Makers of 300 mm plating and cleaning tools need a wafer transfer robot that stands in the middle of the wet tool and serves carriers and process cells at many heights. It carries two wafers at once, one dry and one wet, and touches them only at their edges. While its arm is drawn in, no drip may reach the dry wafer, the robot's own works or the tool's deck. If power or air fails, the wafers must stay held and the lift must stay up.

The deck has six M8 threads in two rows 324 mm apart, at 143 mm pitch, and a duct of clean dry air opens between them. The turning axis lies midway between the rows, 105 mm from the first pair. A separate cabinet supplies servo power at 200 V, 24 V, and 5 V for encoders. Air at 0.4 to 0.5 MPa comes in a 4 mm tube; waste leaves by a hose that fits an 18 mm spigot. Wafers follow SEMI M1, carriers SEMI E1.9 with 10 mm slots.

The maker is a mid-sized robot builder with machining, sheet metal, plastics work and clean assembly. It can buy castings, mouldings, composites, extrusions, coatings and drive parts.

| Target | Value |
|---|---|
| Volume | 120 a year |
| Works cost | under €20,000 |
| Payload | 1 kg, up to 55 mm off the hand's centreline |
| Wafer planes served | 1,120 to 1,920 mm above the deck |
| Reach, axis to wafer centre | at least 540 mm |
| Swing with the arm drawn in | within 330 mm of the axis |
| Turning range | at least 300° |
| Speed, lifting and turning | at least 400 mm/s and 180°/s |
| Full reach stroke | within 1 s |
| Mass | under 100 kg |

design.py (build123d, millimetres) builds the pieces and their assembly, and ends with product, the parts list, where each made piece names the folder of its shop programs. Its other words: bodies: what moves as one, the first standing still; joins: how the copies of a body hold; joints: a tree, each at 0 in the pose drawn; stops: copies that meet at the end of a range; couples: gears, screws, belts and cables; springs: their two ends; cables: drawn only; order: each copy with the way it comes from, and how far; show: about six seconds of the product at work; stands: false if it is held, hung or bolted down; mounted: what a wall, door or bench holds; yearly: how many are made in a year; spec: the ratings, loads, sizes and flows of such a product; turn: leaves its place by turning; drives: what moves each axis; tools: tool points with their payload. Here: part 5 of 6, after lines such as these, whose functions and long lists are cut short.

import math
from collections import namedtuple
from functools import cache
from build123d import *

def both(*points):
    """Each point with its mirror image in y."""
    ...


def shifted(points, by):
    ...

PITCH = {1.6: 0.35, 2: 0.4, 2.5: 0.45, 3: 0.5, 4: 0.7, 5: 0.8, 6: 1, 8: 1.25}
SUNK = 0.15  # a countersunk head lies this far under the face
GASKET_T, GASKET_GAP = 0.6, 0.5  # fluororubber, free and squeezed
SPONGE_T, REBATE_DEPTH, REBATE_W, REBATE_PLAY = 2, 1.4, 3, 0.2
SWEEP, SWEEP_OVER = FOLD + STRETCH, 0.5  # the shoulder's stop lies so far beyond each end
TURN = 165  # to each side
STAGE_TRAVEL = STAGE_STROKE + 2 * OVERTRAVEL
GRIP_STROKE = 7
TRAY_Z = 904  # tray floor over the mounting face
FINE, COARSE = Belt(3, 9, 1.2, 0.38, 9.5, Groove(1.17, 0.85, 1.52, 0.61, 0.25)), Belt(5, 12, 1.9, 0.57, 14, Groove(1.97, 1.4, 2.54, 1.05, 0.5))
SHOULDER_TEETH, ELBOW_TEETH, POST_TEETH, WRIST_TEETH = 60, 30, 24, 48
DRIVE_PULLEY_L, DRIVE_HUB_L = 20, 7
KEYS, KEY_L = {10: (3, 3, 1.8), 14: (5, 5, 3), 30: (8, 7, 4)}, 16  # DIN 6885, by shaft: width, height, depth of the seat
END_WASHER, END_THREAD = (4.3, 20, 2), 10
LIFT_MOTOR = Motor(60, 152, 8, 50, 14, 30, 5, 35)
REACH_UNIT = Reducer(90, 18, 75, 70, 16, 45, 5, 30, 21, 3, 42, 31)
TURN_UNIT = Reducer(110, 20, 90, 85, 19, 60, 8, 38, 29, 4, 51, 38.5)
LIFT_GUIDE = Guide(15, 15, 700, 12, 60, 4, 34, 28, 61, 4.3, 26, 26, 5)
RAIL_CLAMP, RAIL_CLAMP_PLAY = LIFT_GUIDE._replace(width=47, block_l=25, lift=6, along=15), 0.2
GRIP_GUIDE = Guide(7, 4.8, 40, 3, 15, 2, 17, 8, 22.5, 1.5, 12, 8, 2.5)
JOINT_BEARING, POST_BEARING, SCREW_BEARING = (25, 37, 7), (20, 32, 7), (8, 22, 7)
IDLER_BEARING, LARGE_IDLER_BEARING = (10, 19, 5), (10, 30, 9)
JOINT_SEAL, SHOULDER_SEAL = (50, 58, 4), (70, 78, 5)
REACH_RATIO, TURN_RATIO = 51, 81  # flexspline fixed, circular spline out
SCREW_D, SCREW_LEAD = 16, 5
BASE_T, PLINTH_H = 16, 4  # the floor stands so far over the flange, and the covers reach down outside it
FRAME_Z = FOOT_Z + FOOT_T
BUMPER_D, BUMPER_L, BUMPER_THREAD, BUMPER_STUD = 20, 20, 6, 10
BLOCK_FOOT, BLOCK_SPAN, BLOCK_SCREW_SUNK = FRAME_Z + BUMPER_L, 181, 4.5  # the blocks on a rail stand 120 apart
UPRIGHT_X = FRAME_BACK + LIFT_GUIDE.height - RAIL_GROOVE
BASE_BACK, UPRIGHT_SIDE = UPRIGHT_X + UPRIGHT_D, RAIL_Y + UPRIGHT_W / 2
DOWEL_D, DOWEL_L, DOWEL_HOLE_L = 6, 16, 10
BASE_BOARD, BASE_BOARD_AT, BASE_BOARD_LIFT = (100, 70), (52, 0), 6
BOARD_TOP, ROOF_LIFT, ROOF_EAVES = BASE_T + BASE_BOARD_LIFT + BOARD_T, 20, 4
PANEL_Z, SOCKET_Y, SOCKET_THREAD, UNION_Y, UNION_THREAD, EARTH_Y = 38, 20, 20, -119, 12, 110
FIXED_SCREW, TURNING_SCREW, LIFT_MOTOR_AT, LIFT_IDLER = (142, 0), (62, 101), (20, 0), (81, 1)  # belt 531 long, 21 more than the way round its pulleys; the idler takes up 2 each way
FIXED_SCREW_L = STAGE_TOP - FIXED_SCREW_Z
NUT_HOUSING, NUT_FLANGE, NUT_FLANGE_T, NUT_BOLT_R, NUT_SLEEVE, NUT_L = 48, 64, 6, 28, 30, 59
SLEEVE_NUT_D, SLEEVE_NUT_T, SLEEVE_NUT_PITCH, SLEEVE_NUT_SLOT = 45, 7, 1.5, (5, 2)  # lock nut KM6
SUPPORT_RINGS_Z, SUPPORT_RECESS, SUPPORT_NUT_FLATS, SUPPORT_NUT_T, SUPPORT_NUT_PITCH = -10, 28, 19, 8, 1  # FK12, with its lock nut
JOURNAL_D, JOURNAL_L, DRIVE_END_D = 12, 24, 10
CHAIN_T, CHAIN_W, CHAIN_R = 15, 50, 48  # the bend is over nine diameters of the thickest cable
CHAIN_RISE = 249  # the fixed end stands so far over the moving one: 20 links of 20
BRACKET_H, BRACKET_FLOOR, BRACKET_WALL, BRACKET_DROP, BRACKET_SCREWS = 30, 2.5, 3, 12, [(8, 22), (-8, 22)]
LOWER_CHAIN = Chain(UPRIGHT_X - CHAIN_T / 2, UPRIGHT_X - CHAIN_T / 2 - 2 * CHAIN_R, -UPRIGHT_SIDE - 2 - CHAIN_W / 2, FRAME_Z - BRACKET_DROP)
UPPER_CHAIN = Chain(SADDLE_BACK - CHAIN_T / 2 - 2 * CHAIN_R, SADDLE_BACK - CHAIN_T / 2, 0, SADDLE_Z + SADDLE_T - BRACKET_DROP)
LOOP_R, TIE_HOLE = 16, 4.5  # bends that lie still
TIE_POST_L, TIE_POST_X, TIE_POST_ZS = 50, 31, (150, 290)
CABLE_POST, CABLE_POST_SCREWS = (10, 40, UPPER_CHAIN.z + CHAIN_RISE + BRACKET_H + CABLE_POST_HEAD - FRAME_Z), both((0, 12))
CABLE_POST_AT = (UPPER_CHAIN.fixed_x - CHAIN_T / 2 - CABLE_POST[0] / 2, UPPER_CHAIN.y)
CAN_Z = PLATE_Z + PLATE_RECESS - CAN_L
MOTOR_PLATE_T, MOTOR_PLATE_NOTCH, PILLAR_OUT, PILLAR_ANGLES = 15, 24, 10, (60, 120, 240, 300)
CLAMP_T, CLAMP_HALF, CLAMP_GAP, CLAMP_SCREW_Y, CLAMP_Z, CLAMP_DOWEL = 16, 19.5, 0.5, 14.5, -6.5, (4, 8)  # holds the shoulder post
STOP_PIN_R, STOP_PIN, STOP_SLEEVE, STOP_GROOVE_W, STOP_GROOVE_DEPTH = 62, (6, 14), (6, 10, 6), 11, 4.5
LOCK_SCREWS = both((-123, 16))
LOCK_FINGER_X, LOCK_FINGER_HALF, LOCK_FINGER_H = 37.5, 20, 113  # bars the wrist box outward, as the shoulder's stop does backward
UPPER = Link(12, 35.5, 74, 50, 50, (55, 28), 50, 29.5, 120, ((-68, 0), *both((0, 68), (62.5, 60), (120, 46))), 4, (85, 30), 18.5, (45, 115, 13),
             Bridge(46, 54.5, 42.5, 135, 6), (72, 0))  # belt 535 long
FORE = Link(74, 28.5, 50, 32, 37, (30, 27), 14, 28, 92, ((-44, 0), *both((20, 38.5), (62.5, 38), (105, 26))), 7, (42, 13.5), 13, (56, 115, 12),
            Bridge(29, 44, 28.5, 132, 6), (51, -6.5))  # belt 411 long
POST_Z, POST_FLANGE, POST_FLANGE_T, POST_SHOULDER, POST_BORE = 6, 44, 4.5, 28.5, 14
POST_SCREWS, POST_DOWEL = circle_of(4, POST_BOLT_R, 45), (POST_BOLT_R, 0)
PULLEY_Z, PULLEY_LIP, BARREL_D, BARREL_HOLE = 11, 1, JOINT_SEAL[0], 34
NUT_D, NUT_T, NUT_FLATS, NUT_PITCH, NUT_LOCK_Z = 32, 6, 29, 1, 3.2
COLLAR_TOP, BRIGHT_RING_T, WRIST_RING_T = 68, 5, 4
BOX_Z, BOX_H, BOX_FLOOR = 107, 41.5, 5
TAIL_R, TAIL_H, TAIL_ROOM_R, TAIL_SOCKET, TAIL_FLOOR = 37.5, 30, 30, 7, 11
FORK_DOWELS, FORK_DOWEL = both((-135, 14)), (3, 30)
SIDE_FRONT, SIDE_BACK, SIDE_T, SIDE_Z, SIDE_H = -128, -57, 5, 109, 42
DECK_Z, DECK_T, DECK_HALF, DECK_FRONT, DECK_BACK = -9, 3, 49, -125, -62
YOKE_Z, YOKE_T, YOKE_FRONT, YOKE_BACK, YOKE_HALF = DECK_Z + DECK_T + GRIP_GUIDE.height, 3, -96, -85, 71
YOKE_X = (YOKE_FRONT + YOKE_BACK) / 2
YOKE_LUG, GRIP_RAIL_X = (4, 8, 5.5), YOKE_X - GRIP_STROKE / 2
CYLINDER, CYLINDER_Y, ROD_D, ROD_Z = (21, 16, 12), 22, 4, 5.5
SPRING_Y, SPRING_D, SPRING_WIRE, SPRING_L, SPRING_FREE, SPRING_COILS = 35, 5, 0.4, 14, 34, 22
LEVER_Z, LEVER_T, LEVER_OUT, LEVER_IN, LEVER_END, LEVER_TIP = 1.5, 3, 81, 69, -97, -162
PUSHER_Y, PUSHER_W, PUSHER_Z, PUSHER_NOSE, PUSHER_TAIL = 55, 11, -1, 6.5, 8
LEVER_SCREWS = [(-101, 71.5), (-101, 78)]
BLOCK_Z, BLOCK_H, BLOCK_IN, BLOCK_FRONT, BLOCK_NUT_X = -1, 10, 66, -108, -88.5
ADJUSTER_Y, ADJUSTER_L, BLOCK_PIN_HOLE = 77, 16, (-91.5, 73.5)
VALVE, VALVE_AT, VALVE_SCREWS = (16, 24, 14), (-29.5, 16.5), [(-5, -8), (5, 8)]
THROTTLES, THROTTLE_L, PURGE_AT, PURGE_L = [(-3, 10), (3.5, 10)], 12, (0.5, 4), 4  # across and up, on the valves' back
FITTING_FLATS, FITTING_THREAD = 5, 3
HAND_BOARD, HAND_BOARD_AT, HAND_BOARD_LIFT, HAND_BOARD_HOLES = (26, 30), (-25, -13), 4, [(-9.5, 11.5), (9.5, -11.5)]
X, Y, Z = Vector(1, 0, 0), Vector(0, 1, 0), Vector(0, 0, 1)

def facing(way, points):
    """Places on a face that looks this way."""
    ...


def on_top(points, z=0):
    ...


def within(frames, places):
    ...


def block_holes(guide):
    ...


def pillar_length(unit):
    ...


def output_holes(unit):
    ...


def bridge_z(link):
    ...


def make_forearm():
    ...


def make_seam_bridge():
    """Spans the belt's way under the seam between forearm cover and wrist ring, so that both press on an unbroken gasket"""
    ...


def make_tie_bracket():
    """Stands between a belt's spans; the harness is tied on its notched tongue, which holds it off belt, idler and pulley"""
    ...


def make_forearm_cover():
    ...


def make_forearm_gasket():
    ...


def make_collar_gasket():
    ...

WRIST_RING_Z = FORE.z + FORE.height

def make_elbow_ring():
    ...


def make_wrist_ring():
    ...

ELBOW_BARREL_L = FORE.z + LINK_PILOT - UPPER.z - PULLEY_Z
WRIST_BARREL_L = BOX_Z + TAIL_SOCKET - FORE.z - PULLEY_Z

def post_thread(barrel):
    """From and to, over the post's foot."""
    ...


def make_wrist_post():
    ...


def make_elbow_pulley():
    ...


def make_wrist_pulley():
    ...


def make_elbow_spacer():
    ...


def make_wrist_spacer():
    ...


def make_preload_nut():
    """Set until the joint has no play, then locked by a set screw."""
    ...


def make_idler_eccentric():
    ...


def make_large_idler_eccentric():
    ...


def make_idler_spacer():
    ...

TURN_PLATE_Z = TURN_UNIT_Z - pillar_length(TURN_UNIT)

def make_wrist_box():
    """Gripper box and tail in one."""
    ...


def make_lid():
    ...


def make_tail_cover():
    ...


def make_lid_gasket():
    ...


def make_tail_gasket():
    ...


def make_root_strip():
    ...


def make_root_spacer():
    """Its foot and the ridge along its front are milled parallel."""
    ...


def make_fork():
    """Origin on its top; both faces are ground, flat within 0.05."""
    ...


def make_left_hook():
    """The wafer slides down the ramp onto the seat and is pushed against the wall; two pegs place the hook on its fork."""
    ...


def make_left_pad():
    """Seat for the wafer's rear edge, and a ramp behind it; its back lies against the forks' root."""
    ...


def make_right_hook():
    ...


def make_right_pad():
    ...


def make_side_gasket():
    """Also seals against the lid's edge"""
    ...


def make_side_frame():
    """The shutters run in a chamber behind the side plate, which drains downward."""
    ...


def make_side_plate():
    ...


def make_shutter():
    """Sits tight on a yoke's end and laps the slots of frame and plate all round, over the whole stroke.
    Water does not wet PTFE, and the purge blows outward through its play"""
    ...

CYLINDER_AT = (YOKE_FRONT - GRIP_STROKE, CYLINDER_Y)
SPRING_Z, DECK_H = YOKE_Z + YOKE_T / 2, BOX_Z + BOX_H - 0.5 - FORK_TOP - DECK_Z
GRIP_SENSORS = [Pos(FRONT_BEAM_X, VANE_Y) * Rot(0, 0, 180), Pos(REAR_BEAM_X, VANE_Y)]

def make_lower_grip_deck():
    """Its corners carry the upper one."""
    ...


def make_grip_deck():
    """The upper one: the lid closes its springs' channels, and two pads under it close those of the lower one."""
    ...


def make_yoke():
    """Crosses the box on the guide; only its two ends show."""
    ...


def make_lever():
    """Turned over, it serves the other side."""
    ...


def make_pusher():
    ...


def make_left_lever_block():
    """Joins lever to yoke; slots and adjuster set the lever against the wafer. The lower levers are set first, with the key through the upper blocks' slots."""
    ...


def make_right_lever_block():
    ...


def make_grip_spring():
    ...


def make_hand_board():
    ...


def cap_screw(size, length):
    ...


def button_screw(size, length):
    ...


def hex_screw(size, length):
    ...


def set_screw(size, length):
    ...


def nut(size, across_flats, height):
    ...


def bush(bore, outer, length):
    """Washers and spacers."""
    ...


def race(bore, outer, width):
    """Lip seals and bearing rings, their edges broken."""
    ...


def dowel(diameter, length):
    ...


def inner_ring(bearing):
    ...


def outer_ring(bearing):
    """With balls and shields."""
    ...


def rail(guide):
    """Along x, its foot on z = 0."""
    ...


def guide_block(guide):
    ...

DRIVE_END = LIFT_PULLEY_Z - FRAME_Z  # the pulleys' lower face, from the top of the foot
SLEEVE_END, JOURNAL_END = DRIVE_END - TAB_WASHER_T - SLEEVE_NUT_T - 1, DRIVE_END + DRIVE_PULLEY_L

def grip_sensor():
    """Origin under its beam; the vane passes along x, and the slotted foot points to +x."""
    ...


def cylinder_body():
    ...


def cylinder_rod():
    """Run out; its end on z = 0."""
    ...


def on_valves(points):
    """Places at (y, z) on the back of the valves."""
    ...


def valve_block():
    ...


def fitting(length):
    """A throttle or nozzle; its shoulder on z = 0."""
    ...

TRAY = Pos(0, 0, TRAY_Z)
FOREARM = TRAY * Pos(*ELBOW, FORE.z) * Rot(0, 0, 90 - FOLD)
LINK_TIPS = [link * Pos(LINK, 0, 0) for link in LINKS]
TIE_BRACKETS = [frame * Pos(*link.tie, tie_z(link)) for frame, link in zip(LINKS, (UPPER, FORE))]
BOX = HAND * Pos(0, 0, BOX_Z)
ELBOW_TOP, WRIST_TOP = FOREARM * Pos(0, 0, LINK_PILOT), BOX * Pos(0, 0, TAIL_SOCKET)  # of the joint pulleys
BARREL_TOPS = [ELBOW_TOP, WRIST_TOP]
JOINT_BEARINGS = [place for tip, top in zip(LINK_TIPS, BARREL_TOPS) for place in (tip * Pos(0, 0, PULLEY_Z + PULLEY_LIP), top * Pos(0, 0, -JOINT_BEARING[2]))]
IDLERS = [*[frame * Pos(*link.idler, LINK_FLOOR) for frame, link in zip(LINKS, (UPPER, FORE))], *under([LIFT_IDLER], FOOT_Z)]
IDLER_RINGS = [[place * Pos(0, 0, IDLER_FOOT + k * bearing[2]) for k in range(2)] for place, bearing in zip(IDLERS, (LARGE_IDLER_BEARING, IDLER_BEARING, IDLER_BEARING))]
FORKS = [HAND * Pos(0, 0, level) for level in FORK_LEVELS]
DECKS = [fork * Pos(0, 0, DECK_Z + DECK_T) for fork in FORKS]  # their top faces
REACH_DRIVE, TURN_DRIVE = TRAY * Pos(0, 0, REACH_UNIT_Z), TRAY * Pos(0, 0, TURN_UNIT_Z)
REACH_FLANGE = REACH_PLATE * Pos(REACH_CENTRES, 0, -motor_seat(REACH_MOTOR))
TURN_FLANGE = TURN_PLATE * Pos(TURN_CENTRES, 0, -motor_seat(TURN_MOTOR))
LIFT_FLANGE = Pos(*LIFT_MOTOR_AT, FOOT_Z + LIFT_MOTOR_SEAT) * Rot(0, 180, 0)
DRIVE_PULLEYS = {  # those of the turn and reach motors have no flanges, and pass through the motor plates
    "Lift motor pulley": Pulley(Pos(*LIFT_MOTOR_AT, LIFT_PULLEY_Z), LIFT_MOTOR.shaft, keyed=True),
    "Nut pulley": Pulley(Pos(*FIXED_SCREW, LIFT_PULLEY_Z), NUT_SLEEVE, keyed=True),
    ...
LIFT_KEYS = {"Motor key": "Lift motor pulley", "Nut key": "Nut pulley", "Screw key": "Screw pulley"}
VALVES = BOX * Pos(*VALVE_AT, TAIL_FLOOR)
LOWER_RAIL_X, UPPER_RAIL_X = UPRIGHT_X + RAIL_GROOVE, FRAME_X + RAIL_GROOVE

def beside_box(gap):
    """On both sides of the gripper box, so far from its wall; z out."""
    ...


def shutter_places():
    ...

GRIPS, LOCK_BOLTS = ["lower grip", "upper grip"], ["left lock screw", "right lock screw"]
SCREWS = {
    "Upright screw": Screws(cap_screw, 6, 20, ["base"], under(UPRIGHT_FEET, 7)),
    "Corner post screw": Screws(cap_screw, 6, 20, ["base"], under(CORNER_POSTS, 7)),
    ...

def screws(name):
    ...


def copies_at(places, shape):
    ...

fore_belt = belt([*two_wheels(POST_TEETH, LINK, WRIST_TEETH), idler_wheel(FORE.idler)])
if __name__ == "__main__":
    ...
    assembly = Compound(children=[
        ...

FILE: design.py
        LINK_TIPS[0] * Pos(0, 0, COLLAR_TOP - GASKET_GAP - UPPER.z) * make_collar_gasket(),  # Collar gasket-1
        LINK_TIPS[0] * Pos(0, 0, COLLAR_TOP - UPPER.z) * make_elbow_ring(),  # Elbow ring-1
        ELBOW_TOP * Pos(0, 0, -ELBOW_BARREL_L) * make_elbow_pulley(),  # Elbow pulley-1
        JOINT_BEARINGS[0] * Pos(0, 0, JOINT_BEARING[2]) * make_elbow_spacer(),  # Elbow spacer-1
        FOREARM * make_forearm(),  # Forearm-1
        FOREARM * Pos(0, 0, bridge_z(FORE)) * make_seam_bridge(),  # Seam bridge-1
        FOREARM * Pos(0, 0, PULLEY_Z + (FINE.face - FINE.width) / 2) * fore_belt,  # Forearm belt-1
        FOREARM * Pos(0, 0, FORE.height - REBATE_DEPTH) * make_forearm_gasket(),  # Forearm gasket-1
        FOREARM * Pos(0, 0, FORE.height) * make_forearm_cover(),  # Forearm cover-1
        LINK_TIPS[1] * Pos(0, 0, POST_Z) * make_wrist_post(),  # Wrist post-1
        LINK_TIPS[1] * Pos(0, 0, WRIST_RING_Z - FORE.z) * make_wrist_ring(),  # Wrist ring-1
        WRIST_TOP * Pos(0, 0, -WRIST_BARREL_L) * make_wrist_pulley(),  # Wrist pulley-1
        JOINT_BEARINGS[2] * Pos(0, 0, JOINT_BEARING[2]) * make_wrist_spacer(),  # Wrist spacer-1
        *copies_at(JOINT_BEARINGS, inner_ring(JOINT_BEARING)),  # Joint bearing inner
        *copies_at(JOINT_BEARINGS, outer_ring(JOINT_BEARING)),  # Joint bearing outer
        *copies_at(BARREL_TOPS, make_preload_nut()),  # Preload nut
        *copies_at([LINK_TIPS[0] * Pos(0, 0, COLLAR_TOP - UPPER.z), LINK_TIPS[1] * Pos(0, 0, WRIST_RING_Z - FORE.z)], race(*JOINT_SEAL)),  # Joint seal
        *copies_at(within(LINK_TIPS, on_top([POST_DOWEL], POST_Z - 4)), dowel(3, 8)),  # Post dowel
        *copies_at(IDLERS, make_idler_spacer()),  # Idler spacer
        IDLERS[0] * make_large_idler_eccentric(),  # Large idler eccentric-1
        *copies_at(IDLER_RINGS[0], race(*LARGE_IDLER_BEARING)),  # Large idler bearing
        *copies_at(IDLERS[1:], make_idler_eccentric()),  # Idler eccentric
        *copies_at(IDLER_RINGS[1] + IDLER_RINGS[2], race(*IDLER_BEARING)),  # Idler bearing
        *copies_at(TIE_BRACKETS, make_tie_bracket()),  # Tie bracket

        BOX * make_wrist_box(),  # Wrist box-1
        BOX * Pos(0, 0, BOX_H - REBATE_DEPTH) * make_lid_gasket(),  # Lid gasket-1
        BOX * Pos(0, 0, BOX_H) * make_lid(),  # Lid-1
        BOX * Pos(0, 0, TAIL_H) * make_tail_gasket(),  # Tail gasket-1
        BOX * Pos(0, 0, TAIL_H + GASKET_GAP) * make_tail_cover(),  # Tail cover-1
        VALVES * valve_block(),  # Valves-1
        *copies_at(within(VALVES, on_valves(THROTTLES)), fitting(THROTTLE_L)),  # Exhaust throttle
        VALVES * on_valves([PURGE_AT])[0] * fitting(PURGE_L),  # Purge nozzle-1
        *copies_at(within(BOX, on_top(shifted(HAND_BOARD_HOLES, HAND_BOARD_AT), TAIL_FLOOR)), bush(2.2, 4, HAND_BOARD_LIFT)),  # Hand board spacer
        BOX * Pos(*HAND_BOARD_AT, TAIL_FLOOR + HAND_BOARD_LIFT) * make_hand_board(),  # Hand board-1
        *copies_at(beside_box(0), make_side_gasket()),  # Side gasket
        *copies_at(beside_box(GASKET_GAP), make_side_frame()),  # Side frame
        *copies_at(beside_box(SIDE_T), make_side_plate()),  # Side plate
        *copies_at(FORKS, make_fork()),  # Fork
        *copies_at(within(FORKS[1], on_top(FORK_DOWELS, -FORK_DOWEL[1])), dowel(*FORK_DOWEL)),  # Fork dowel
        FORKS[0] * make_root_spacer(),  # Root spacer-1
        FORKS[1] * make_root_strip(),  # Root strip-1
        *copies_at(FORKS, make_left_hook()),  # Left hook
        *copies_at(FORKS, make_right_hook()),  # Right hook
        *copies_at(FORKS, make_left_pad()),  # Left pad
        *copies_at(FORKS, make_right_pad()),  # Right pad
        FORKS[0] * Pos(0, 0, DECK_Z) * make_lower_grip_deck(),  # Lower grip deck-1
        FORKS[1] * Pos(0, 0, DECK_Z) * make_grip_deck(),  # Grip deck-1
        *copies_at(within(DECKS, [Pos(GRIP_RAIL_X, 0, 0)]), rail(GRIP_GUIDE)),  # Grip rail
        *copies_at(within(DECKS, [Pos(YOKE_X, 0, 0)]), guide_block(GRIP_GUIDE)),  # Grip block
        *copies_at(within(DECKS, on_top([CYLINDER_AT])), cylinder_body()),  # Cylinder
        *copies_at(within(DECKS, facing(X, [(YOKE_FRONT, CYLINDER_Y, ROD_Z)])), cylinder_rod()),  # Cylinder rod
        *copies_at(within(DECKS, GRIP_SENSORS), grip_sensor()),  # Grip sensor
        *copies_at(within(FORKS, facing(X, both((YOKE_BACK, SPRING_Y, SPRING_Z)))), make_grip_spring()),  # Grip spring
        *copies_at(within(FORKS, [Pos(0, 0, YOKE_Z)]), make_yoke()),  # Yoke
        *copies_at(shutter_places(), make_shutter()),  # Shutter
        *copies_at(within(FORKS, [Pos(0, 0, BLOCK_Z)]), make_left_lever_block()),  # Left lever block
        *copies_at(within(FORKS, [Pos(0, 0, BLOCK_Z)]), make_right_lever_block()),  # Right lever block
        *copies_at(within(FORKS, [Pos(0, 0, LEVER_Z + LEVER_T / 2) * Rot(turn, 0, 0) for turn in (0, 180)]), make_lever()),  # Lever
        *copies_at(within(FORKS, on_top(both((0, PUSHER_Y)), PUSHER_Z)), make_pusher()),  # Pusher
        *copies_at(within(FORKS, on_top(both(*LEVER_SCREWS), BLOCK_Z + BLOCK_H)), bush(2.7, 6, 0.5)),  # Lever washer
        *copies_at(within(FORKS, facing(X, both((BLOCK_NUT_X, ADJUSTER_Y, LEVER_Z + LEVER_T / 2)))), nut(2, 4, 1.6)),  # Adjuster nut

        *screws("Upright screw"),  # Upright screw
        *screws("Corner post screw"),  # Corner post screw
        *screws("Stop post screw"),  # Stop post screw
        *screws("Screw foot bolt"),  # Screw foot bolt
        *screws("Levelling screw"),  # Levelling screw
        *screws("Frame earth screw"),  # Frame earth screw
        *screws("Top plate screw"),  # Top plate screw
        *screws("Lower rail screw"),  # Lower rail screw
        *screws("Switch screw"),  # Switch screw
        *screws("Chain angle screw"),  # Chain angle screw
        *screws("Chain bracket screw"),  # Chain bracket screw
        *screws("Chain block screw"),  # Chain block screw
        *screws("Interface board screw"),  # Interface board screw
        *screws("Base cover screw"),  # Base cover screw
        *screws("Fan screw"),  # Fan screw
        *screws("Earth screw"),  # Earth screw
        *screws("Rotary nut screw"),  # Rotary nut screw
        *screws("Support screw"),  # Support screw
        *screws("Lift motor screw"),  # Lift motor screw
        *screws("Lift pulley screw"),  # Lift pulley screw
        *screws("Shaft end screw"),  # Shaft end screw
        *screws("Frame screw"),  # Frame screw
        *screws("Stop lug screw"),  # Stop lug screw
        *screws("Cable post screw"),  # Cable post screw
        *screws("Lower block screw"),  # Lower block screw
        *screws("Upper rail screw"),  # Upper rail screw
        *screws("Flag screw"),  # Flag screw
        *screws("Stage cap screw"),  # Stage cap screw
        *screws("Cover frame screw"),  # Cover frame screw
        *screws("Stage cover screw"),  # Stage cover screw
        *screws("Mast cover screw"),  # Mast cover screw
        *screws("Gusset screw"),  # Gusset screw
        *screws("Upper block screw"),  # Upper block screw
        *screws("Saddle screw"),  # Saddle screw
        *screws("Lift nut screw"),  # Lift nut screw
        *screws("Mast screw"),  # Mast screw
        *screws("Hatch screw"),  # Hatch screw
        *screws("Gutter screw"),  # Gutter screw
        *screws("Turn unit screw"),  # Turn unit screw
        *screws("Turn pillar screw"),  # Turn pillar screw
        *screws("Turn motor screw"),  # Turn motor screw
        *screws("Turn pulley screw"),  # Turn pulley screw
        *screws("Sleeve screw"),  # Sleeve screw
        *screws("Home sensor screw"),  # Home sensor screw
        *screws("Stop screw"),  # Stop screw
        *screws("Home target"),  # Home target
        *screws("Turret screw"),  # Turret screw
        *screws("Can screw"),  # Can screw
        *screws("Turn plate screw"),  # Turn plate screw
        *screws("Reach unit screw"),  # Reach unit screw
        *screws("Reach pillar screw"),  # Reach pillar screw
        *screws("Reach motor screw"),  # Reach motor screw
        *screws("Reach pulley screw"),  # Reach pulley screw
        *screws("Shoulder post screw"),  # Shoulder post screw
        *screws("Hub screw"),  # Hub screw
        *screws("Tray screw"),  # Tray screw
        *screws("Lock screw"),  # Lock screw
        *screws("Shoulder pulley screw"),  # Shoulder pulley screw
        *screws("Shoulder screw"),  # Shoulder screw
        *screws("Post screw"),  # Post screw
        *screws("Idler screw"),  # Idler screw
        *screws("Large idler screw"),  # Large idler screw
        *screws("Tie bracket screw"),  # Tie bracket screw
        *screws("Nut lock screw"),  # Nut lock screw
        *screws("Upper arm cover screw"),  # Upper arm cover screw
        *screws("Forearm cover screw"),  # Forearm cover screw
        *screws("Collar screw"),  # Collar screw
        *screws("Bridge screw"),  # Bridge screw
        *screws("Elbow screw"),  # Elbow screw
        *screws("Wrist ring screw"),  # Wrist ring screw
        *screws("Wrist screw"),  # Wrist screw
        *screws("Lid screw"),  # Lid screw
        *screws("Tail screw"),  # Tail screw
        *screws("Root screw"),  # Root screw
        *screws("Lower jack screw"),  # Lower jack screw
        *screws("Upper jack screw"),  # Upper jack screw
        *screws("Pad screw"),  # Pad screw
        *screws("Hook screw"),  # Hook screw
        *screws("Side screw"),  # Side screw
        *screws("Deck screw"),  # Deck screw
        *screws("Grip rail screw"),  # Grip rail screw
        *screws("Cylinder screw"),  # Cylinder screw
        *screws("Grip sensor screw"),  # Grip sensor screw
        *screws("Valve screw"),  # Valve screw
        *screws("Hand board screw"),  # Hand board screw
        *screws("Yoke screw"),  # Yoke screw
        *screws("Rod screw"),  # Rod screw
        *screws("Block screw"),  # Block screw
        *screws("Lever screw"),  # Lever screw
        *screws("Pusher screw"),  # Pusher screw
        *screws("Adjuster"),  # Adjuster
    ])


# ======== The product

def one(*names):
    return [f"{name}-1" for name in names]


def some(name, *numbers):
    return [f"{name}-{k}" for k in numbers]


def first(count, *names):
    return [f"{name}-{k + 1}" for name in names for k in range(count)]


def made(material, finish, *names):
    return {name: {"folder": name.lower().replace(" ", "_"), "material": material, "finish": finish} for name in names}


def bought(what, finish, material=None, grams=None, threads=None):
    facts = {"bought": what, "finish": finish, "material": material, "grams": grams, "threads": threads}
    return {key: value for key, value in facts.items() if value}


def thread(size, start, end, male=False, pitch=None):
    return {"male": male, "d": size, "pitch": pitch or PITCH[size], "from": list(start), "to": list(end)}


def tapped_down(points, z, size, depth):
    return [thread(size, (x, y, z), (x, y, z - depth)) for x, y in points]


STEEL, STAINLESS, ALUMINIUM = "steel", "stainless steel", "aluminium"
BLACK, DARK, WHITE = "#242527 paint", "#55565a paint", "#f1f0f7 plastic"
STANDARDS = {cap_screw: "ISO4762", button_screw: "ISO7380", hex_screw: "ISO4017", set_screw: "ISO4026"}
BLACK_SCREWS = ("Hub screw", "Upper arm cover screw", "Forearm cover screw", "Lid screw", "Tail screw", "Root screw", "Side screw", "Pad screw", "Hook screw")
HARD_SCREWS = ("Lift pulley screw", "Turn pulley screw", "Reach pulley screw", "Shoulder post screw", "Home target")


def screw_piece(name):
    """Stainless A2-70, bright or blackened; the set screws and the clamp's screws in the dry drives are hardened steel."""
    form, size, length = SCREWS[name][:3]
    finish = "blackened steel" if name in BLACK_SCREWS + HARD_SCREWS else STAINLESS
    if form in STANDARDS:
        return bought(f"{STANDARDS[form]} M{size}x{length}", finish, STEEL if name in HARD_SCREWS else STAINLESS)
    return bought(f"countersunk screw M{size} x {length}, cross recess", finish, STAINLESS, threads=[thread(size, (0, 0, -SUNK - size / 2), (0, 0, -SUNK - length), male=True)])


def motor_pieces(axis, what, grams, threads=None):
    return {f"{axis} motor": bought(what, "black paint", ALUMINIUM, round(0.8 * grams)), f"{axis} rotor": bought(what, STEEL, STEEL, round(0.2 * grams), threads)}


def unit_pieces(axis, unit, what, grams):
    outputs = tapped_down(output_holes(unit), unit.output_h, unit.screw, 10)
    return {f"{axis} unit housing": bought(what, STEEL, STEEL, round(0.5 * grams)), f"{axis} unit output": bought(what, STEEL, STEEL, round(0.35 * grams), outputs),
            f"{axis} unit input": bought(what, STEEL, STEEL, round(0.15 * grams))}


def pillar_piece(length):
    return bought(f"hexagon spacer M4 x {length}, male-female", STAINLESS, STAINLESS, threads=[thread(4, (0, 0, 0), (0, 0, 6), male=True), thread(4, (0, 0, -length), (0, 0, 8 - length))])


def block_piece(guide, what, metal, grams):
    return bought(what, metal, metal, grams, tapped_down(block_holes(guide), guide.height, guide.screw, guide.depth))


def pulley_piece(pulley):
    what = f"timing pulley HTD 3M, {pulley.teeth} teeth, bore {pulley.bore}" + ", with keyway" * pulley.keyed + ", without flanges" * (not pulley.flanged)
    return bought(what, ALUMINIUM, ALUMINIUM, threads=[thread(4, (0, pulley.bore / 2 + 6, DRIVE_HUB_L / 2), (0, pulley.bore / 2, DRIVE_HUB_L / 2))])


def fitting_piece(what, grams):
    return bought(what, "nickel", "brass", grams, [thread(3, (0, 0, 0), (0, 0, -FITTING_THREAD), male=True)])


def bulkhead_piece(what, size, pitch, grams):
    return bought(what, "nickel", "brass", grams, [thread(size, (0, 0, 0), (0, 0, -9), True, pitch)])


WALL_NAMES = ["Front right wall", "Right wall", "Elbow wall", "Forearm wall", "Tail wall", "Rear wall", "Return wall", "Rear left wall", "Left wall", "Front left wall"]
RISER_NAMES = ["Left riser", "Middle riser", "Right riser"]
ROTARY_NUT, LEFT_SCREW = f"ground ball screw 16 x 5, black-chromed, with rotary nut, {FIXED_SCREW_L} long", "ground ball screw 16 x 5, black-chromed, left-hand, with flange nut and machined ends"
SUPPORT, CYLINDER_UNIT = "ball screw support unit FK12, paired angular-contact bearings", "air cylinder, bore 6, stroke 7, single acting, 0.45 MPa"
NUT_SUPPORT = "flanged support unit for a rotary ball nut, bore 30, paired angular-contact bearings"
PROXIMITY, BUMPER = "inductive proximity sensor 6 x 6 x 24, range 1.6 mm, 24 V NPN, with lead", "urethane bumper 20 x 20 with stud M6, 90 Shore A"

PIECES = {
    **made("aluminium 6061-T6", ALUMINIUM, "Base plate", "Screw foot", "Upright", "Corner post", "Top plate", "Stage foot", "Stage frame", "Stage cap", "Carriage plate", "Gusset", "Saddle",
           "Mast", "Mast head", "Turn shelf", "Turn motor plate", "Reach motor plate", "Turret floor", "Turret can", "Turn plate", "Elbow ring", "Elbow spacer", "Wrist spacer", "Grip deck",
           "Shoulder pulley", "Elbow pulley", "Wrist pulley", "Cable post", "Chain block", "Chain angle", "Stop post", "Stop lug", "Post clamp", "Reach pillar", "Seam bridge", "Lower grip deck",
           "Collar bridge", "Cover frame"),
    **made("aluminium 5052-H32", "#d8d9dc paint", "Front cover", "Rear cover", "Stage cover", "Mast cover"),
    **made("aluminium 6061-T6", BLACK, "Hub", "Upper arm", "Upper arm cover", "Elbow collar", "Forearm", "Forearm cover", "Wrist ring", "Wrist box", "Root spacer", "Root strip",
           "Side frame", "Lever", "Left lever block", "Right lever block"),
    **made("aluminium 6061-T6", DARK, "Lid", "Tail cover"),
    **made("stainless steel 316", DARK, "Fork"),
    **made("stainless steel 304", STAINLESS, "Hatch", "Switch flag", "Side plate", "Grip spring", "Board roof", "Nut bar", "Tie bracket"),
    **made("stainless steel 303", STAINLESS, "Shoulder shaft", "Shoulder post", "Elbow post", "Wrist post", "Preload nut", "Idler eccentric", "Large idler eccentric", "Idler spacer", "Yoke"),
    **made("steel DC01", "#c8281c paint", "Shipping lock"),
    **made("PVC", WHITE, "White ring", "Tray floor", "Tray shelf", "Tray lip", "Spout", "Gutter", "Mast roof", "Base seam strip", "Seam strip", *WALL_NAMES, *RISER_NAMES),
    **made("PPSU", "#3c3c40 plastic", "Left hook", "Right hook", "Left pad", "Right pad", "Pusher"),
    **made("acetal (POM)", "#3c3c40 plastic", "Cable sleeve"),
    **made("rubber FKM", "black rubber", "Tray gasket", "Hub gasket", "Collar gasket", "Tail gasket", "Side gasket"),
    **made("foam", "black rubber", "Upper arm gasket", "Forearm gasket", "Lid gasket"),
    **made("PTFE", WHITE, "Shutter"),
    **made("FR4", "green", "Interface board", "Hand board"),
    **motor_pieces("Lift", "AC servo motor 400 W 200 V, 1.27 N m, 3000 rpm, with spring-applied 24 V brake of 1.6 N m and 17-bit absolute encoder", 1700,
                   tapped_down([(0, 0)], LIFT_MOTOR.shaft_l, 4, END_THREAD)),
    **motor_pieces("Turn", "AC servo motor 400 W 200 V, 1.27 N m, 3000 rpm, with 17-bit absolute encoder", 1200),
    **motor_pieces("Reach", "AC servo motor 200 W 200 V, 0.64 N m, 3000 rpm, with 17-bit absolute encoder", 800),
    **unit_pieces("Turn", TURN_UNIT, "strain wave reducer, size 25, 80:1, hollow shaft, with crossed-roller bearing", 2100),
    **unit_pieces("Reach", REACH_UNIT, "strain wave reducer, size 20, 50:1, hollow shaft, with crossed-roller bearing", 1380),
    "Fixed ball screw": bought(ROTARY_NUT, STEEL, STEEL, 1130, tapped_down([(0, 0)], FIXED_SCREW_L, 6, 16)),
    "Rotary nut": bought(ROTARY_NUT, STEEL, STEEL, 230, [thread(NUT_SLEEVE, (0, 0, SLEEVE_END), (0, 0, DRIVE_END + 1), True, SLEEVE_NUT_PITCH)]),
    "Sleeve nut": bought("shaft lock nut KM6, M30 x 1.5", STEEL, STEEL, 45, [thread(NUT_SLEEVE, (0, 0, 0), (0, 0, SLEEVE_NUT_T), pitch=SLEEVE_NUT_PITCH)]),
    "Tab washer": bought("tab washer MB6, DIN 5406", STEEL, STEEL, 8),
    "Rotary nut housing": bought(NUT_SUPPORT, STEEL, STEEL, 300), "Rotary nut inner rings": bought(NUT_SUPPORT, STEEL, STEEL, 110),
    "Turning ball screw": bought(LEFT_SCREW, STEEL, STEEL, 1040, [thread(JOURNAL_D, (0, 0, JOURNAL_END), (0, 0, SUPPORT_RINGS_Z + 2), True, SUPPORT_NUT_PITCH),
                                                                  thread(4, (0, 0, DRIVE_END), (0, 0, DRIVE_END + END_THREAD))]),
    "Lift nut": bought(LEFT_SCREW, STEEL, STEEL, 190),
    "Support nut": bought("bearing lock nut RN12, M12 x 1", "blackened steel", STEEL, 12, [thread(JOURNAL_D, (0, 0, 0), (0, 0, SUPPORT_NUT_T), pitch=SUPPORT_NUT_PITCH)]),
    **{name: bought("parallel key DIN 6885 A {} x {} x {}".format(*KEYS[DRIVE_PULLEYS[pulley].bore][:2], KEY_L), STEEL, STEEL) for name, pulley in LIFT_KEYS.items()},
    "Shaft end washer": bought("shaft end washer 20 x 4.3 x 2", STAINLESS, STAINLESS),
    "Support housing": bought(SUPPORT, "blackened steel", STEEL, 210), "Support inner rings": bought(SUPPORT, STEEL, STEEL, 45),
    **{name: bought("profile rail HGR15, black-chromed, 700 long", STEEL, STEEL, 1015) for name in ("Lower rail", "Upper rail")},
    **{name: block_piece(LIFT_GUIDE, "ball guide block HGH15CA, preload ZA", STEEL, 180) for name in ("Lower block", "Upper block")},
    "Rail clamp": block_piece(RAIL_CLAMP, "manual clamping element for a profile rail of size 15, holds 1200 N", STEEL, 150),
    "Grip rail": bought("miniature profile rail MGN7, 40 long", STAINLESS, STAINLESS, 9), "Grip block": block_piece(GRIP_GUIDE, "miniature ball guide block MGN7C", STAINLESS, 10),
    **{name: pulley_piece(pulley) for name, pulley in DRIVE_PULLEYS.items()},
    **{name: bought(f"timing belt {size}, polyurethane", "black rubber", "rubber")
       for name, size in (("Lift belt", "531-3M-9"), ("Turn belt", "264-3M-9"), ("Reach belt", "228-3M-9"), ("Upper arm belt", "535-5GT-12"), ("Forearm belt", "411-3GT-9"))},
    **{f"{name} bearing {ring}": {"bought": f"BEARING {code}"} for name, code in (("Joint", 6805), ("Post", 6804), ("Screw", 608)) for ring in ("inner", "outer")},
    "Idler bearing": {"bought": "BEARING 6800"}, "Large idler bearing": {"bought": "BEARING 6200"},
    "Joint seal": bought("radial lip seal G 50 x 58 x 4, FKM", "black rubber", "rubber FKM"), "Shoulder seal": bought("radial lip seal G 70 x 78 x 5, FKM", "black rubber", "rubber FKM"),
    **{name: bought(BUMPER, "#d9a23a plastic", "rubber", 14, [thread(BUMPER_THREAD, (0, 0, 0), (0, 0, -BUMPER_STUD), male=True)]) for name in ("Base bumper", "Stage bumper")},
    "Stop sleeve": bought("urethane sleeve 10 x 6 x 6, 90 Shore A", "#d9a23a plastic", "rubber"), "Grommet": bought("split grommet 14, for two cables of 4", "black rubber", "rubber NBR"),
    "Chain bracket": bought("end bracket of an energy chain 15 x 50, bend radius 48, with strain relief", "black plastic", "PA6-GF30"),
    "Turn pillar": pillar_piece(pillar_length(TURN_UNIT)), "Tie post": pillar_piece(TIE_POST_L),
    "Cylinder": bought(CYLINDER_UNIT, ALUMINIUM, ALUMINIUM, 10), "Cylinder rod": bought(CYLINDER_UNIT, STAINLESS, STAINLESS, 2, tapped_down([(0, 0)], 0, 2, 5.5)),
    "Valves": bought("two 3/2 solenoid valves on a manifold, 24 V 0.5 W each", "grey plastic", "PBT-GF30", 14,
                     [thread(3, (VALVE[0] / 2, y, z), (VALVE[0] / 2 - FITTING_THREAD - 1, y, z)) for y, z in (*THROTTLES, PURGE_AT)]),
    "Exhaust throttle": fitting_piece("speed controller M3 for an exhaust port, with needle and lock nut", 1), "Purge nozzle": fitting_piece("orifice M3, 0.5 mm, with filter", 1),
    "Lift switch": bought("slot photo switch, 24 V NPN, with lead", "black plastic", "PC", 4),
    "Grip sensor": bought("slot photo microsensor, slot 6, beam 0.8, with slotted foot, 24 V NPN, with lead", "black plastic", "PC", 2),
    "Home sensor": bought(PROXIMITY, "grey plastic", "PBT-GF30", 2),
    "Fan": bought("fan 120 x 120 x 38, 24 V 14 W, 270 m3/h", "black plastic", "PBT-GF30", 260),
    "Power socket": bulkhead_piece("keyed panel socket, thread M20 x 1.5, 11 poles and earth, 250 V 10 A", SOCKET_THREAD, 1.5, 60),
    "Signal socket": bulkhead_piece("keyed panel socket, thread M20 x 1.5, 20 poles, 24 V 2 A", SOCKET_THREAD, 1.5, 60),
    "Air union": bulkhead_piece("push-in bulkhead union for 4 mm tube", UNION_THREAD, 1, 18),
    "Socket nut": bought("lock nut M20 x 1.5", "nickel", "brass", threads=[thread(SOCKET_THREAD, (0, 0, 0), (0, 0, 3), pitch=1.5)]),
    "Union nut": bought("lock nut M12 x 1", "nickel", "brass", threads=[thread(UNION_THREAD, (0, 0, 0), (0, 0, 3), pitch=1)]),
    "Interface board spacer": bought("spacer 6 x 3.2 x 6", "white plastic", "PA6"), "Roof spacer": bought("spacer 6 x 3.2 x 20", "white plastic", "PA6"),
    "Hand board spacer": bought("spacer 4 x 2.2 x 4", "white plastic", "PA6"),
    "Earth nut": {"bought": "ISO4032 M4"}, "Earth washer": bought("toothed lock washer DIN 6798 A 4.3", STAINLESS, STAINLESS),
    "Adjuster nut": bought("ISO4032 M2", STAINLESS), "Lever washer": bought("ISO7089 M2.5", STAINLESS),
    **{name: {"bought": "ISO2338 {}x{}".format(*size)} for name, size in (("Upright dowel", (DOWEL_D, DOWEL_L)), ("Frame dowel", (DOWEL_D, DOWEL_L)), ("Shoulder dowel", (3, 8)), ("Post dowel", (3, 8)),
                                                                          ("Clamp dowel", CLAMP_DOWEL), ("Stop pin", STOP_PIN), ("Fork dowel", FORK_DOWEL))},
    **{name: screw_piece(name) for name in SCREWS},
}
for name, barrel in (("Elbow post", ELBOW_BARREL_L), ("Wrist post", WRIST_BARREL_L)):
    PIECES[name]["threads"] = [thread(JOINT_BEARING[0], *[(0, 0, z) for z in post_thread(barrel)], True, NUT_PITCH)]
PIECES["Preload nut"]["threads"] = [thread(JOINT_BEARING[0], (0, 0, 0), (0, 0, NUT_T), pitch=NUT_PITCH)]


def gripper(k):
    """What moves with yoke k."""
    pair = (2 * k - 1, 2 * k)
    return [*[f"{name}-{k}" for name in ("Yoke", "Grip block", "Cylinder rod", "Left lever block", "Right lever block")], *some("Lever", *pair), *some("Pusher", *pair),
            *some("Shutter", *pair), *some("Adjuster nut", *pair), *some("Lever washer", *range(4 * k - 3, 4 * k + 1))]


def idler(k):
    """Of upper arm (1), forearm (2) and lift (3): eccentric, bearings and spacer."""
    kind, n = ("Large idler", 1) if k == 1 else ("Idler", k - 1)
    return [f"{kind} eccentric-{n}", *some(f"{kind} bearing", 2 * n - 1, 2 * n), f"Idler spacer-{k}"]


def link_parts(k):
    """The copies that upper arm (1) and forearm (2) have alike."""
    return [*[f"{name}-{k}" for name in ("Preload nut", "Joint seal", "Post dowel", "Tie bracket")], *some("Joint bearing inner", 2 * k - 1, 2 * k), *idler(k)]


GRIP_DECKS = one("Lower grip deck", "Grip deck")
BODIES = {
    "base": one("Base plate"),
    "middle stage": [*one("Stage foot", "Stage frame", "Stage cap", "Cover frame", "Rail clamp", "Switch flag", "Cable post", "Chain block", "Rotary nut housing", "Support housing", "Screw bearing outer",
                          "Lift motor", "Lift belt"), *first(2, "Stage cover", "Seam strip", "Upper rail", "Stop lug"), *first(4, "Lower block", "Stage bumper", "Frame dowel"), *some("Chain bracket", 2, 3), *idler(3)],
    "lift rotor": one("Lift rotor", "Lift motor pulley", "Motor key", "Shaft end washer"),
    "rotary nut": one("Rotary nut", "Rotary nut inner rings", "Nut pulley", "Nut key", "Tab washer", "Sleeve nut"),
    "turning screw": [*one("Turning ball screw", "Screw pulley", "Screw key", "Support inner rings", "Support nut", "Screw bearing inner"), "Shaft end washer-2"],
    "mast": [*one("Carriage plate", "Saddle", "Lift nut", "Mast", "Mast head", "Gutter", "Spout", "Turn shelf", "Home sensor", "Turn unit housing", "Turn motor plate", "Cable sleeve",
                  "Turn motor", "Turn belt", "Mast roof"), *first(2, "Gusset", "Hatch", "Nut bar", "Mast cover"), *first(4, "Upper block", "Turn pillar"), *some("Seam strip", 3, 4),
             "Chain block-2", "Chain bracket-4", "Rail clamp-2"],
    "turn rotor": one("Turn rotor", "Turn motor pulley"),
    "turn input": one("Turn unit input", "Turn unit pulley"),
    "turret": [*one("Turn unit output", "Turret floor", "Turret can", "Turn plate", "Reach unit housing", "Reach motor plate", "Reach motor", "Reach belt", "Hub", "Shoulder seal", "White ring",
                    "Tray floor", "Tray shelf", "Tray lip", *WALL_NAMES, *RISER_NAMES, "Shoulder post", "Shoulder dowel", "Shoulder pulley", "Post bearing inner"),
               *one("Tray gasket", "Hub gasket", "Post clamp", "Clamp dowel", "Grommet", "Stop pin", "Stop sleeve"), "Spout-2", *first(4, "Reach pillar"), *some("Nut bar", 3, 4)],
    "lock": one("Shipping lock"),
    **{name: [] for name in LOCK_BOLTS},
    "reach rotor": one("Reach rotor", "Reach motor pulley"),
    "reach input": one("Reach unit input", "Reach unit pulley"),
    "upper arm": [*one("Upper arm", "Reach unit output", "Shoulder shaft", "Post bearing outer", "Upper arm belt", "Upper arm gasket", "Upper arm cover", "Elbow post", "Elbow collar", "Elbow ring"),
                  *one("Collar gasket", "Collar bridge"), *link_parts(1)],
    "forearm": [*one("Forearm", "Elbow pulley", "Elbow spacer", "Forearm belt", "Seam bridge", "Forearm gasket", "Forearm cover", "Wrist post", "Wrist ring"), *first(2, "Joint bearing outer"),
                *link_parts(2)],
    "hand": [*one("Wrist box", "Wrist pulley", "Wrist spacer", "Lid gasket", "Lid", "Tail gasket", "Tail cover", "Valves", "Purge nozzle", "Hand board", "Root spacer", "Root strip"), *GRIP_DECKS,
             *some("Joint bearing outer", 3, 4), *first(4, "Grip sensor", "Grip spring"),
             *first(2, "Hand board spacer", "Exhaust throttle", "Side gasket", "Side frame", "Side plate", "Fork", "Fork dowel", "Left hook", "Right hook", "Left pad", "Right pad", "Grip rail", "Cylinder")],
    GRIPS[0]: gripper(1),
    GRIPS[1]: gripper(2),
}
for name, row in SCREWS.items():
    for k in range(len(row.places)):
        BODIES[row.bodies[k * len(row.bodies) // len(row.places)]].append(f"{name}-{k + 1}")

TRAY_WELDS = [  # hot-gas welds with PVC rod
    *zip(WALL_NAMES, WALL_NAMES[1:]), *zip(RISER_NAMES, RISER_NAMES[1:]), *[("Tray floor", name) for name in WALL_NAMES[1:-1] + RISER_NAMES],
    *[("Tray shelf", name) for name in ["Tray lip", *WALL_NAMES[:2], *WALL_NAMES[-2:], *RISER_NAMES]],
]
COVER_STRIPS = {"Rear cover": first(2, "Base seam strip"), "Stage cover": some("Seam strip", 1, 2), "Mast cover": some("Seam strip", 3, 4)}

JOINS = [
    *[[*one(a, b), "weld"] for a, b in TRAY_WELDS], ["Spout-1", "Gutter-1", "weld"], ["Spout-2", "Tray floor-1", "weld"], ["Mast roof-1", "Gutter-1", "weld"],
    *[[strip, f"{cover}-1", "glue"] for cover, strips in COVER_STRIPS.items() for strip in strips],
    *[[f"Shutter-{n}", f"Yoke-{(n + 1) // 2}", "press"] for n in range(1, 5)],
    *[[f"{pin}-{k}", f"{plate}-1", "press"] for pin, plate, numbers in (("Upright dowel", "Base plate", (1, 2, 3, 4)), ("Upright dowel", "Top plate", (5, 6)),
                                                                        ("Frame dowel", "Stage frame", (1, 2, 3, 4)), ("Fork dowel", "Wrist box", (1, 2))) for k in numbers],
    [*one("Shoulder post", "Post clamp"), "clamp"],
    *[[*one(a, b), "press"] for a, b in (("Rotary nut inner rings", "Rotary nut"), ("Support inner rings", "Turning ball screw"), ("Screw bearing inner", "Turning ball screw"), ("Screw bearing outer", "Stage cap"), ("Shoulder seal", "Hub"),
                                         ("Post bearing inner", "Shoulder post"), ("Post bearing outer", "Shoulder shaft"), ("Shoulder dowel", "Shoulder post"),
                                         ("Clamp dowel", "Post clamp"), ("Grommet", "Shoulder post"), ("Stop pin", "Hub"), ("Stop sleeve", "Stop pin"))],
    *[join for k, (joint, link) in enumerate((("Elbow", "Upper arm"), ("Wrist", "Forearm")), 1) for join in (
        [f"Joint seal-{k}", f"{joint} ring-1", "press"], [f"Post dowel-{k}", f"{link}-1", "press"],
        *[[f"{ring}-{n}", seat, "press"] for n in (2 * k - 1, 2 * k)
          for ring, seat in (("Joint bearing inner", f"{joint} post-1"), ("Joint bearing outer", f"{joint} pulley-1"))])],
    *[[bearing, idler(k)[0], "press"] for k in (1, 2, 3) for bearing in idler(k)[1:3]],
]


def spot(place, x=0, y=0, z=0):
    return list((place * Pos(x, y, z)).position)


def hinge(name, on, moves, place, way=Z, **more):
    return {"name": name, "type": "hinge", "on": on, "moves": moves, "at": spot(place), "axis": list(way), **more}


def slide(name, on, moves, place, way, travel, **more):
    return {"name": name, "type": "slide", "on": on, "moves": moves, "at": spot(place), "axis": list(way), "range": [0, travel], **more}


LOCK_UNSCREWED, LOCK_TILT, LOCK_AWAY = 18 * 360, 17, 520  # the lock is tipped up and drawn out under the forks before the first run
SHOULDER_RANGE = [-SWEEP - SWEEP_OVER, SWEEP_OVER]
JOINTS = [
    slide("lift", "base", "middle stage", Pos(LOWER_RAIL_X, 0, BLOCK_FOOT + BLOCK_SPAN / 2), Z, STAGE_TRAVEL),
    slide("upper lift", "middle stage", "mast", Pos(UPPER_RAIL_X, 0, BLOCK_FOOT + BLOCK_SPAN / 2), Z, STAGE_TRAVEL),
    hinge("lift rotor", "middle stage", "lift rotor", LIFT_FLANGE),
    hinge("rotary nut", "middle stage", "rotary nut", Pos(*FIXED_SCREW, FRAME_Z)),
    hinge("turning screw", "middle stage", "turning screw", Pos(*TURNING_SCREW, FRAME_Z)),
    hinge("turn", "mast", "turret", TURN_DRIVE, range=[-TURN, TURN]),  # the stop screws meet 6 degrees further on
    hinge("turn input", "mast", "turn input", TURN_DRIVE),
    hinge("turn rotor", "mast", "turn rotor", TURN_FLANGE),
    *[{**hinge(name, "turret", name, TRAY * Pos(*at, 0)), "type": "screw", "pitch": PITCH[4], "range": [0, LOCK_UNSCREWED], "comes_out": True} for name, at in zip(LOCK_BOLTS, LOCK_SCREWS)],
    {**hinge("lock", "base", "lock", TRAY * Pos(LOCK_FINGER_X, 0, LOCK_FINGER_H), -X), "type": "turn-slide", "about": list(Y), "range": {"slide": [0, LOCK_AWAY], "turn": [0, LOCK_TILT]},
     "loose": True, "after": {**dict.fromkeys(LOCK_BOLTS, LOCK_UNSCREWED), "lock.turn": LOCK_TILT}},
    hinge("shoulder", "turret", "upper arm", REACH_DRIVE, range=SHOULDER_RANGE),
    hinge("reach input", "turret", "reach input", REACH_DRIVE),
    hinge("reach rotor", "turret", "reach rotor", REACH_FLANGE),
    hinge("elbow", "upper arm", "forearm", FOREARM, range=[-2 * end for end in reversed(SHOULDER_RANGE)]),
    hinge("wrist", "forearm", "hand", BOX, range=SHOULDER_RANGE),
    *[slide(grip, "hand", grip, deck * Pos(YOKE_X, 0, GRIP_GUIDE.rail_h), -X, GRIP_STROKE) for grip, deck in zip(GRIPS, DECKS)],
]
STOPS = [
    {"joint": "lift", "at": 0, "between": ["Stage foot-1", "Base bumper-1"]}, {"joint": "lift", "at": STAGE_TRAVEL, "between": ["Stop lug-1", "Base bumper-3"]},
    {"joint": "upper lift", "at": 0, "between": ["Carriage plate-1", "Stage bumper-1"]}, {"joint": "upper lift", "at": STAGE_TRAVEL, "between": ["Saddle-1", "Stage bumper-3"]},
    *[{"joint": "shoulder", "at": at, "between": one("Upper arm", "Stop sleeve")} for at in SHOULDER_RANGE],
    *[{"joint": grip, "at": at, "between": [f"Yoke-{k}", stop]} for k, grip in enumerate(GRIPS, 1) for at, stop in ((0, GRIP_DECKS[k - 1]), (GRIP_STROKE, f"Cylinder-{k}"))],
]


def geared(follows, drive, ratio, *between):
    return {"follows": follows, "drive": drive, "ratio": ratio, "between": one(*between), "unit": True}


def belted(follows, drive, name, *between):
    return {"follows": follows, "drive": drive, "between": one(*between), "belt": f"{name}-1"}


COUPLES = [
    geared("rotary nut", "lift", 360 / SCREW_LEAD, "Rotary nut", "Fixed ball screw"),
    belted("lift rotor", "rotary nut", "Lift belt", "Lift motor pulley", "Nut pulley"),
    belted("turning screw", "lift rotor", "Lift belt", "Screw pulley", "Lift motor pulley"),
    geared("upper lift", "turning screw", SCREW_LEAD / 360, "Lift nut", "Turning ball screw"),
    geared("turn input", "turn", TURN_RATIO, "Turn unit input", "Turn unit output"),
    belted("turn rotor", "turn input", "Turn belt", "Turn motor pulley", "Turn unit pulley"),
    geared("reach input", "shoulder", REACH_RATIO, "Reach unit input", "Reach unit output"),
    belted("reach rotor", "reach input", "Reach belt", "Reach motor pulley", "Reach unit pulley"),
    # Both driving pulleys are suns: each stands still on the link before, so the open belt turns the next link backward
    {**belted("elbow", "shoulder", "Upper arm belt", "Elbow pulley", "Shoulder pulley"), "ratio": -SHOULDER_TEETH / ELBOW_TEETH},
    {**belted("wrist", "elbow", "Forearm belt", "Wrist pulley", "Elbow post"), "ratio": -POST_TEETH / WRIST_TEETH},
]
# Lift: motor torque through both screws at 90 %; the arm rises twice as fast as "lift". The brake is in the motor, behind the belt:
#   for any work on the belt or under a raised stage, both rail clamps are closed first.
# Turn: 1.27 N m, less 0.75 for the reducer's seals and grease at speed, x 81 at 85 %. Reach: 0.64 N m x 50/40, less 0.5, x 51 at 75 %. The drivers limit the peaks.
# Grip: a cylinder only opens; the springs close it, as fast as its exhaust throttle lets them.
DRIVES = [
    {"joint": "lift", "by": one("Lift motor", "Lift rotor"), "rated": 1400, "peak": 4200, "speed": 250, "brake": True},
    {"joint": "turn", "by": one("Turn motor", "Turn rotor"), "rated": 36, "peak": 108, "speed": 210},
    {"joint": "shoulder", "by": one("Reach motor", "Reach rotor"), "rated": 11, "peak": 33, "speed": 275},
    *[{"joint": grip, "by": [f"Cylinder-{k}", f"Cylinder rod-{k}"], "rated": 12, "peak": 12, "speed": 25} for k, grip in enumerate(GRIPS, 1)],
]
SPRINGS = [{"copy": f"Grip spring-{2 * k + n + 1}", "from": ["hand", spot(fork, YOKE_BACK + SPRING_L, y, SPRING_Z)], "to": [GRIPS[k], spot(fork, YOKE_BACK, y, SPRING_Z)]}
           for k, fork in enumerate(FORKS) for n, y in enumerate((SPRING_Y, -SPRING_Y))]


# ======== Harness
# The controller stands in a cabinet of its own, with the three servo drivers, which guard the motors against overload,
#   the 24 V supply, and the stop circuit, whose contactors cut the drivers and drop the brake.
# Rail 200 V, three phases from each driver, through the power socket: lift motor 2.6 A (8.1 A peak), turn motor the same, reach motor 1.5 A (4.6 A);
#   each has a "power" cable of 4 x 0.5 mm2, and that of the lift two more cores for the brake, 24 V 0.3 A from the lift driver's brake output.
# Rail 5 V 0.3 A from the drivers, through the signal socket and the interface board: each encoder has an "encoder" cable; the board's cell keeps their count.
# Rail 24 V 0.8 A from the controller, through the signal socket and the board's fuse: fan, three lift switches and the home sensor on the controller's inputs,
#   and by the "hand" cable the hand board, with two valves on the controller's outputs and four grip sensors on its inputs.
# Earth from the power socket to the base plate, on to the rear cover's stud, and by each "power" cable to its motor and the stage that carries it.
# Air, 0.45 MPa, from the union through all joints to the valves, and from each valve to its cylinder, which opens a gripper against its springs;
#   each valve exhausts through a throttle, set so that its gripper closes at 25 mm/s. An orifice bleeds 11 L/min of clean dry air into the tail all the time;
#   the grommet shuts it in the arm, and it leaves past the yokes' shutters and by the weep holes, which holds the hand at about 400 Pa.
# The fan blows the tool's dry air into the column, about as much as the lift takes in as it rises; it leaves downward between the covers, far under the wafer.
# Hand cable and air tube have plugs under the cable sleeve and the shoulder post, so that the drive belts can be changed. In the arm the cable is a bundle of loose
#   PTFE cores in a braid, laid in without twist at mid-reach.

def run(body, corners, radius, frame=Pos()):
    """Points and directions of a cable that lies fixed in a body, bent to this radius at each corner."""
    spots = [(frame * Pos(*corner)).position for corner in corners]
    ways = [(b - a).normalized() for a, b in zip(spots, spots[1:])]
    marks = [(spots[0], ways[0])]
    for corner, before, after in zip(spots[1:], ways, ways[1:]):
        half = math.radians(before.get_angle(after)) / 2
        if half < 1e-6:
            continue
        inward, setback = (after - before).normalized(), radius * math.tan(half)
        marks += [(corner - before * setback, before), (corner + inward * radius * (1 / math.cos(half) - 1), (before + after).normalized()), (corner + after * setback, after)]
    marks.append((spots[-1], ways[-1]))
    return [[body, list(p), list(way)] for k, (p, way) in enumerate(marks) if not k or (p - marks[k - 1][0]).length > 0.3]


def cable(d, finish, *runs):
    return {"d": d, "finish": finish, "through": [point for one_run in runs for point in one_run]}


POWER, SIGNAL, AIR, EARTH = "#d9731e plastic", "#2f6b45 plastic", "#5aa0d8 plastic", "#9bb52f plastic"
LEAD_D, LEAD_BEND = 2.6, 9  # leads of switches and fan
ARM_LANE, ARM_BEND = 2.2, 12.2  # hand cable and air tube lie to each side of the arm's middle
BUNDLE = {"lift power": 5, "lift encoder": 4.5, "turn power": 5, "turn encoder": 4.5, "home": LEAD_D, "reach power": 5, "reach encoder": 4.5, "hand": 4, "air": 4}
LANES = {name: sum(list(BUNDLE.values())[:k]) + d / 2 + 0.25 * k for k, (name, d) in enumerate(BUNDLE.items())}  # from the bundle's inner edge
BUNDLE_W = LANES["air"] + BUNDLE["air"] / 2
PLUGS_X, PLUG_Z, BASE_LANE_Z = BASE_BACK - 9, BOARD_TOP + 4, BASE_T + 3
RISER_X, POST_LANE_X = UPRIGHT_X + TIE_POST_X - 6.5, CABLE_POST_AT[0] - CABLE_POST[0] / 2 - 2.6
BOARD_BACK = BASE_BOARD_AT[0] + BASE_BOARD[0] / 2
POWER_PINS = {"lift power": (-4, 4), "turn power": (0, -4), "reach power": (4, 4)}  # across and up, in the socket
SLEEVE_LANES = {"reach power": (5, 4), "reach encoder": (5, -4), "hand": (-4, -ARM_LANE), "air": (-4, ARM_LANE)}
SLEEVE_FOOT, SLEEVE_TOP = TRAY_Z + TURN_PLATE_Z - MOTOR_PLATE_T, TRAY_Z + CAN_Z
MAST_LANE_Z = UPPER_CHAIN.z + BRACKET_H + 30


def lower_lane(name):
    return LOWER_CHAIN.y + BUNDLE_W / 2 - LANES[name]


def upper_lane(name):
    return UPPER_CHAIN.y + LANES[name] - (LANES["turn power"] + LANES["air"]) / 2


def motor_plug(name, flange, motor):
    """Where a cable meets its motor: power and encoder plugs lie side by side at the motor's rear end."""
    return flange * Pos(6 if "power" in name else -6, -motor.square / 2 - 5, -motor.length)


def over_and_down(chain, y):
    """Corners over a chain's fixed end, from the far side of what holds it, and down its fixed leg."""
    crest, far = chain.z + CHAIN_RISE + BRACKET_H + LOOP_R + 2, chain.fixed_x + math.copysign(2 * LOOP_R, chain.fixed_x - chain.moving_x)
    return [(far, y, crest), (chain.fixed_x, y, crest), (chain.fixed_x, y, chain.z)]


def over_cable_post(y):
    """Corners over the post's head and down the upper chain's fixed leg; the loop bulges inward, clear of the saddle's window."""
    crest, inner, leg = FRAME_Z + CABLE_POST[2] + LOOP_R + 2, POST_LANE_X + 2 * LOOP_R, UPPER_CHAIN.fixed_x
    knee = crest - 1.5 * LOOP_R
    return [(POST_LANE_X, y, crest), (inner, y, crest), (inner, y, knee), (leg, y, knee - (inner - leg)), (leg, y, UPPER_CHAIN.z)]


def energy_chain(chain, fixed, moving):
    return cable(CHAIN_T, "black plastic", run(fixed, [(chain.fixed_x, chain.y, chain.z + CHAIN_RISE), (chain.fixed_x, chain.y, chain.z)], CHAIN_R),
                 run(moving, [(chain.moving_x, chain.y, chain.z - 1), (chain.moving_x, chain.y, chain.z)], CHAIN_R))
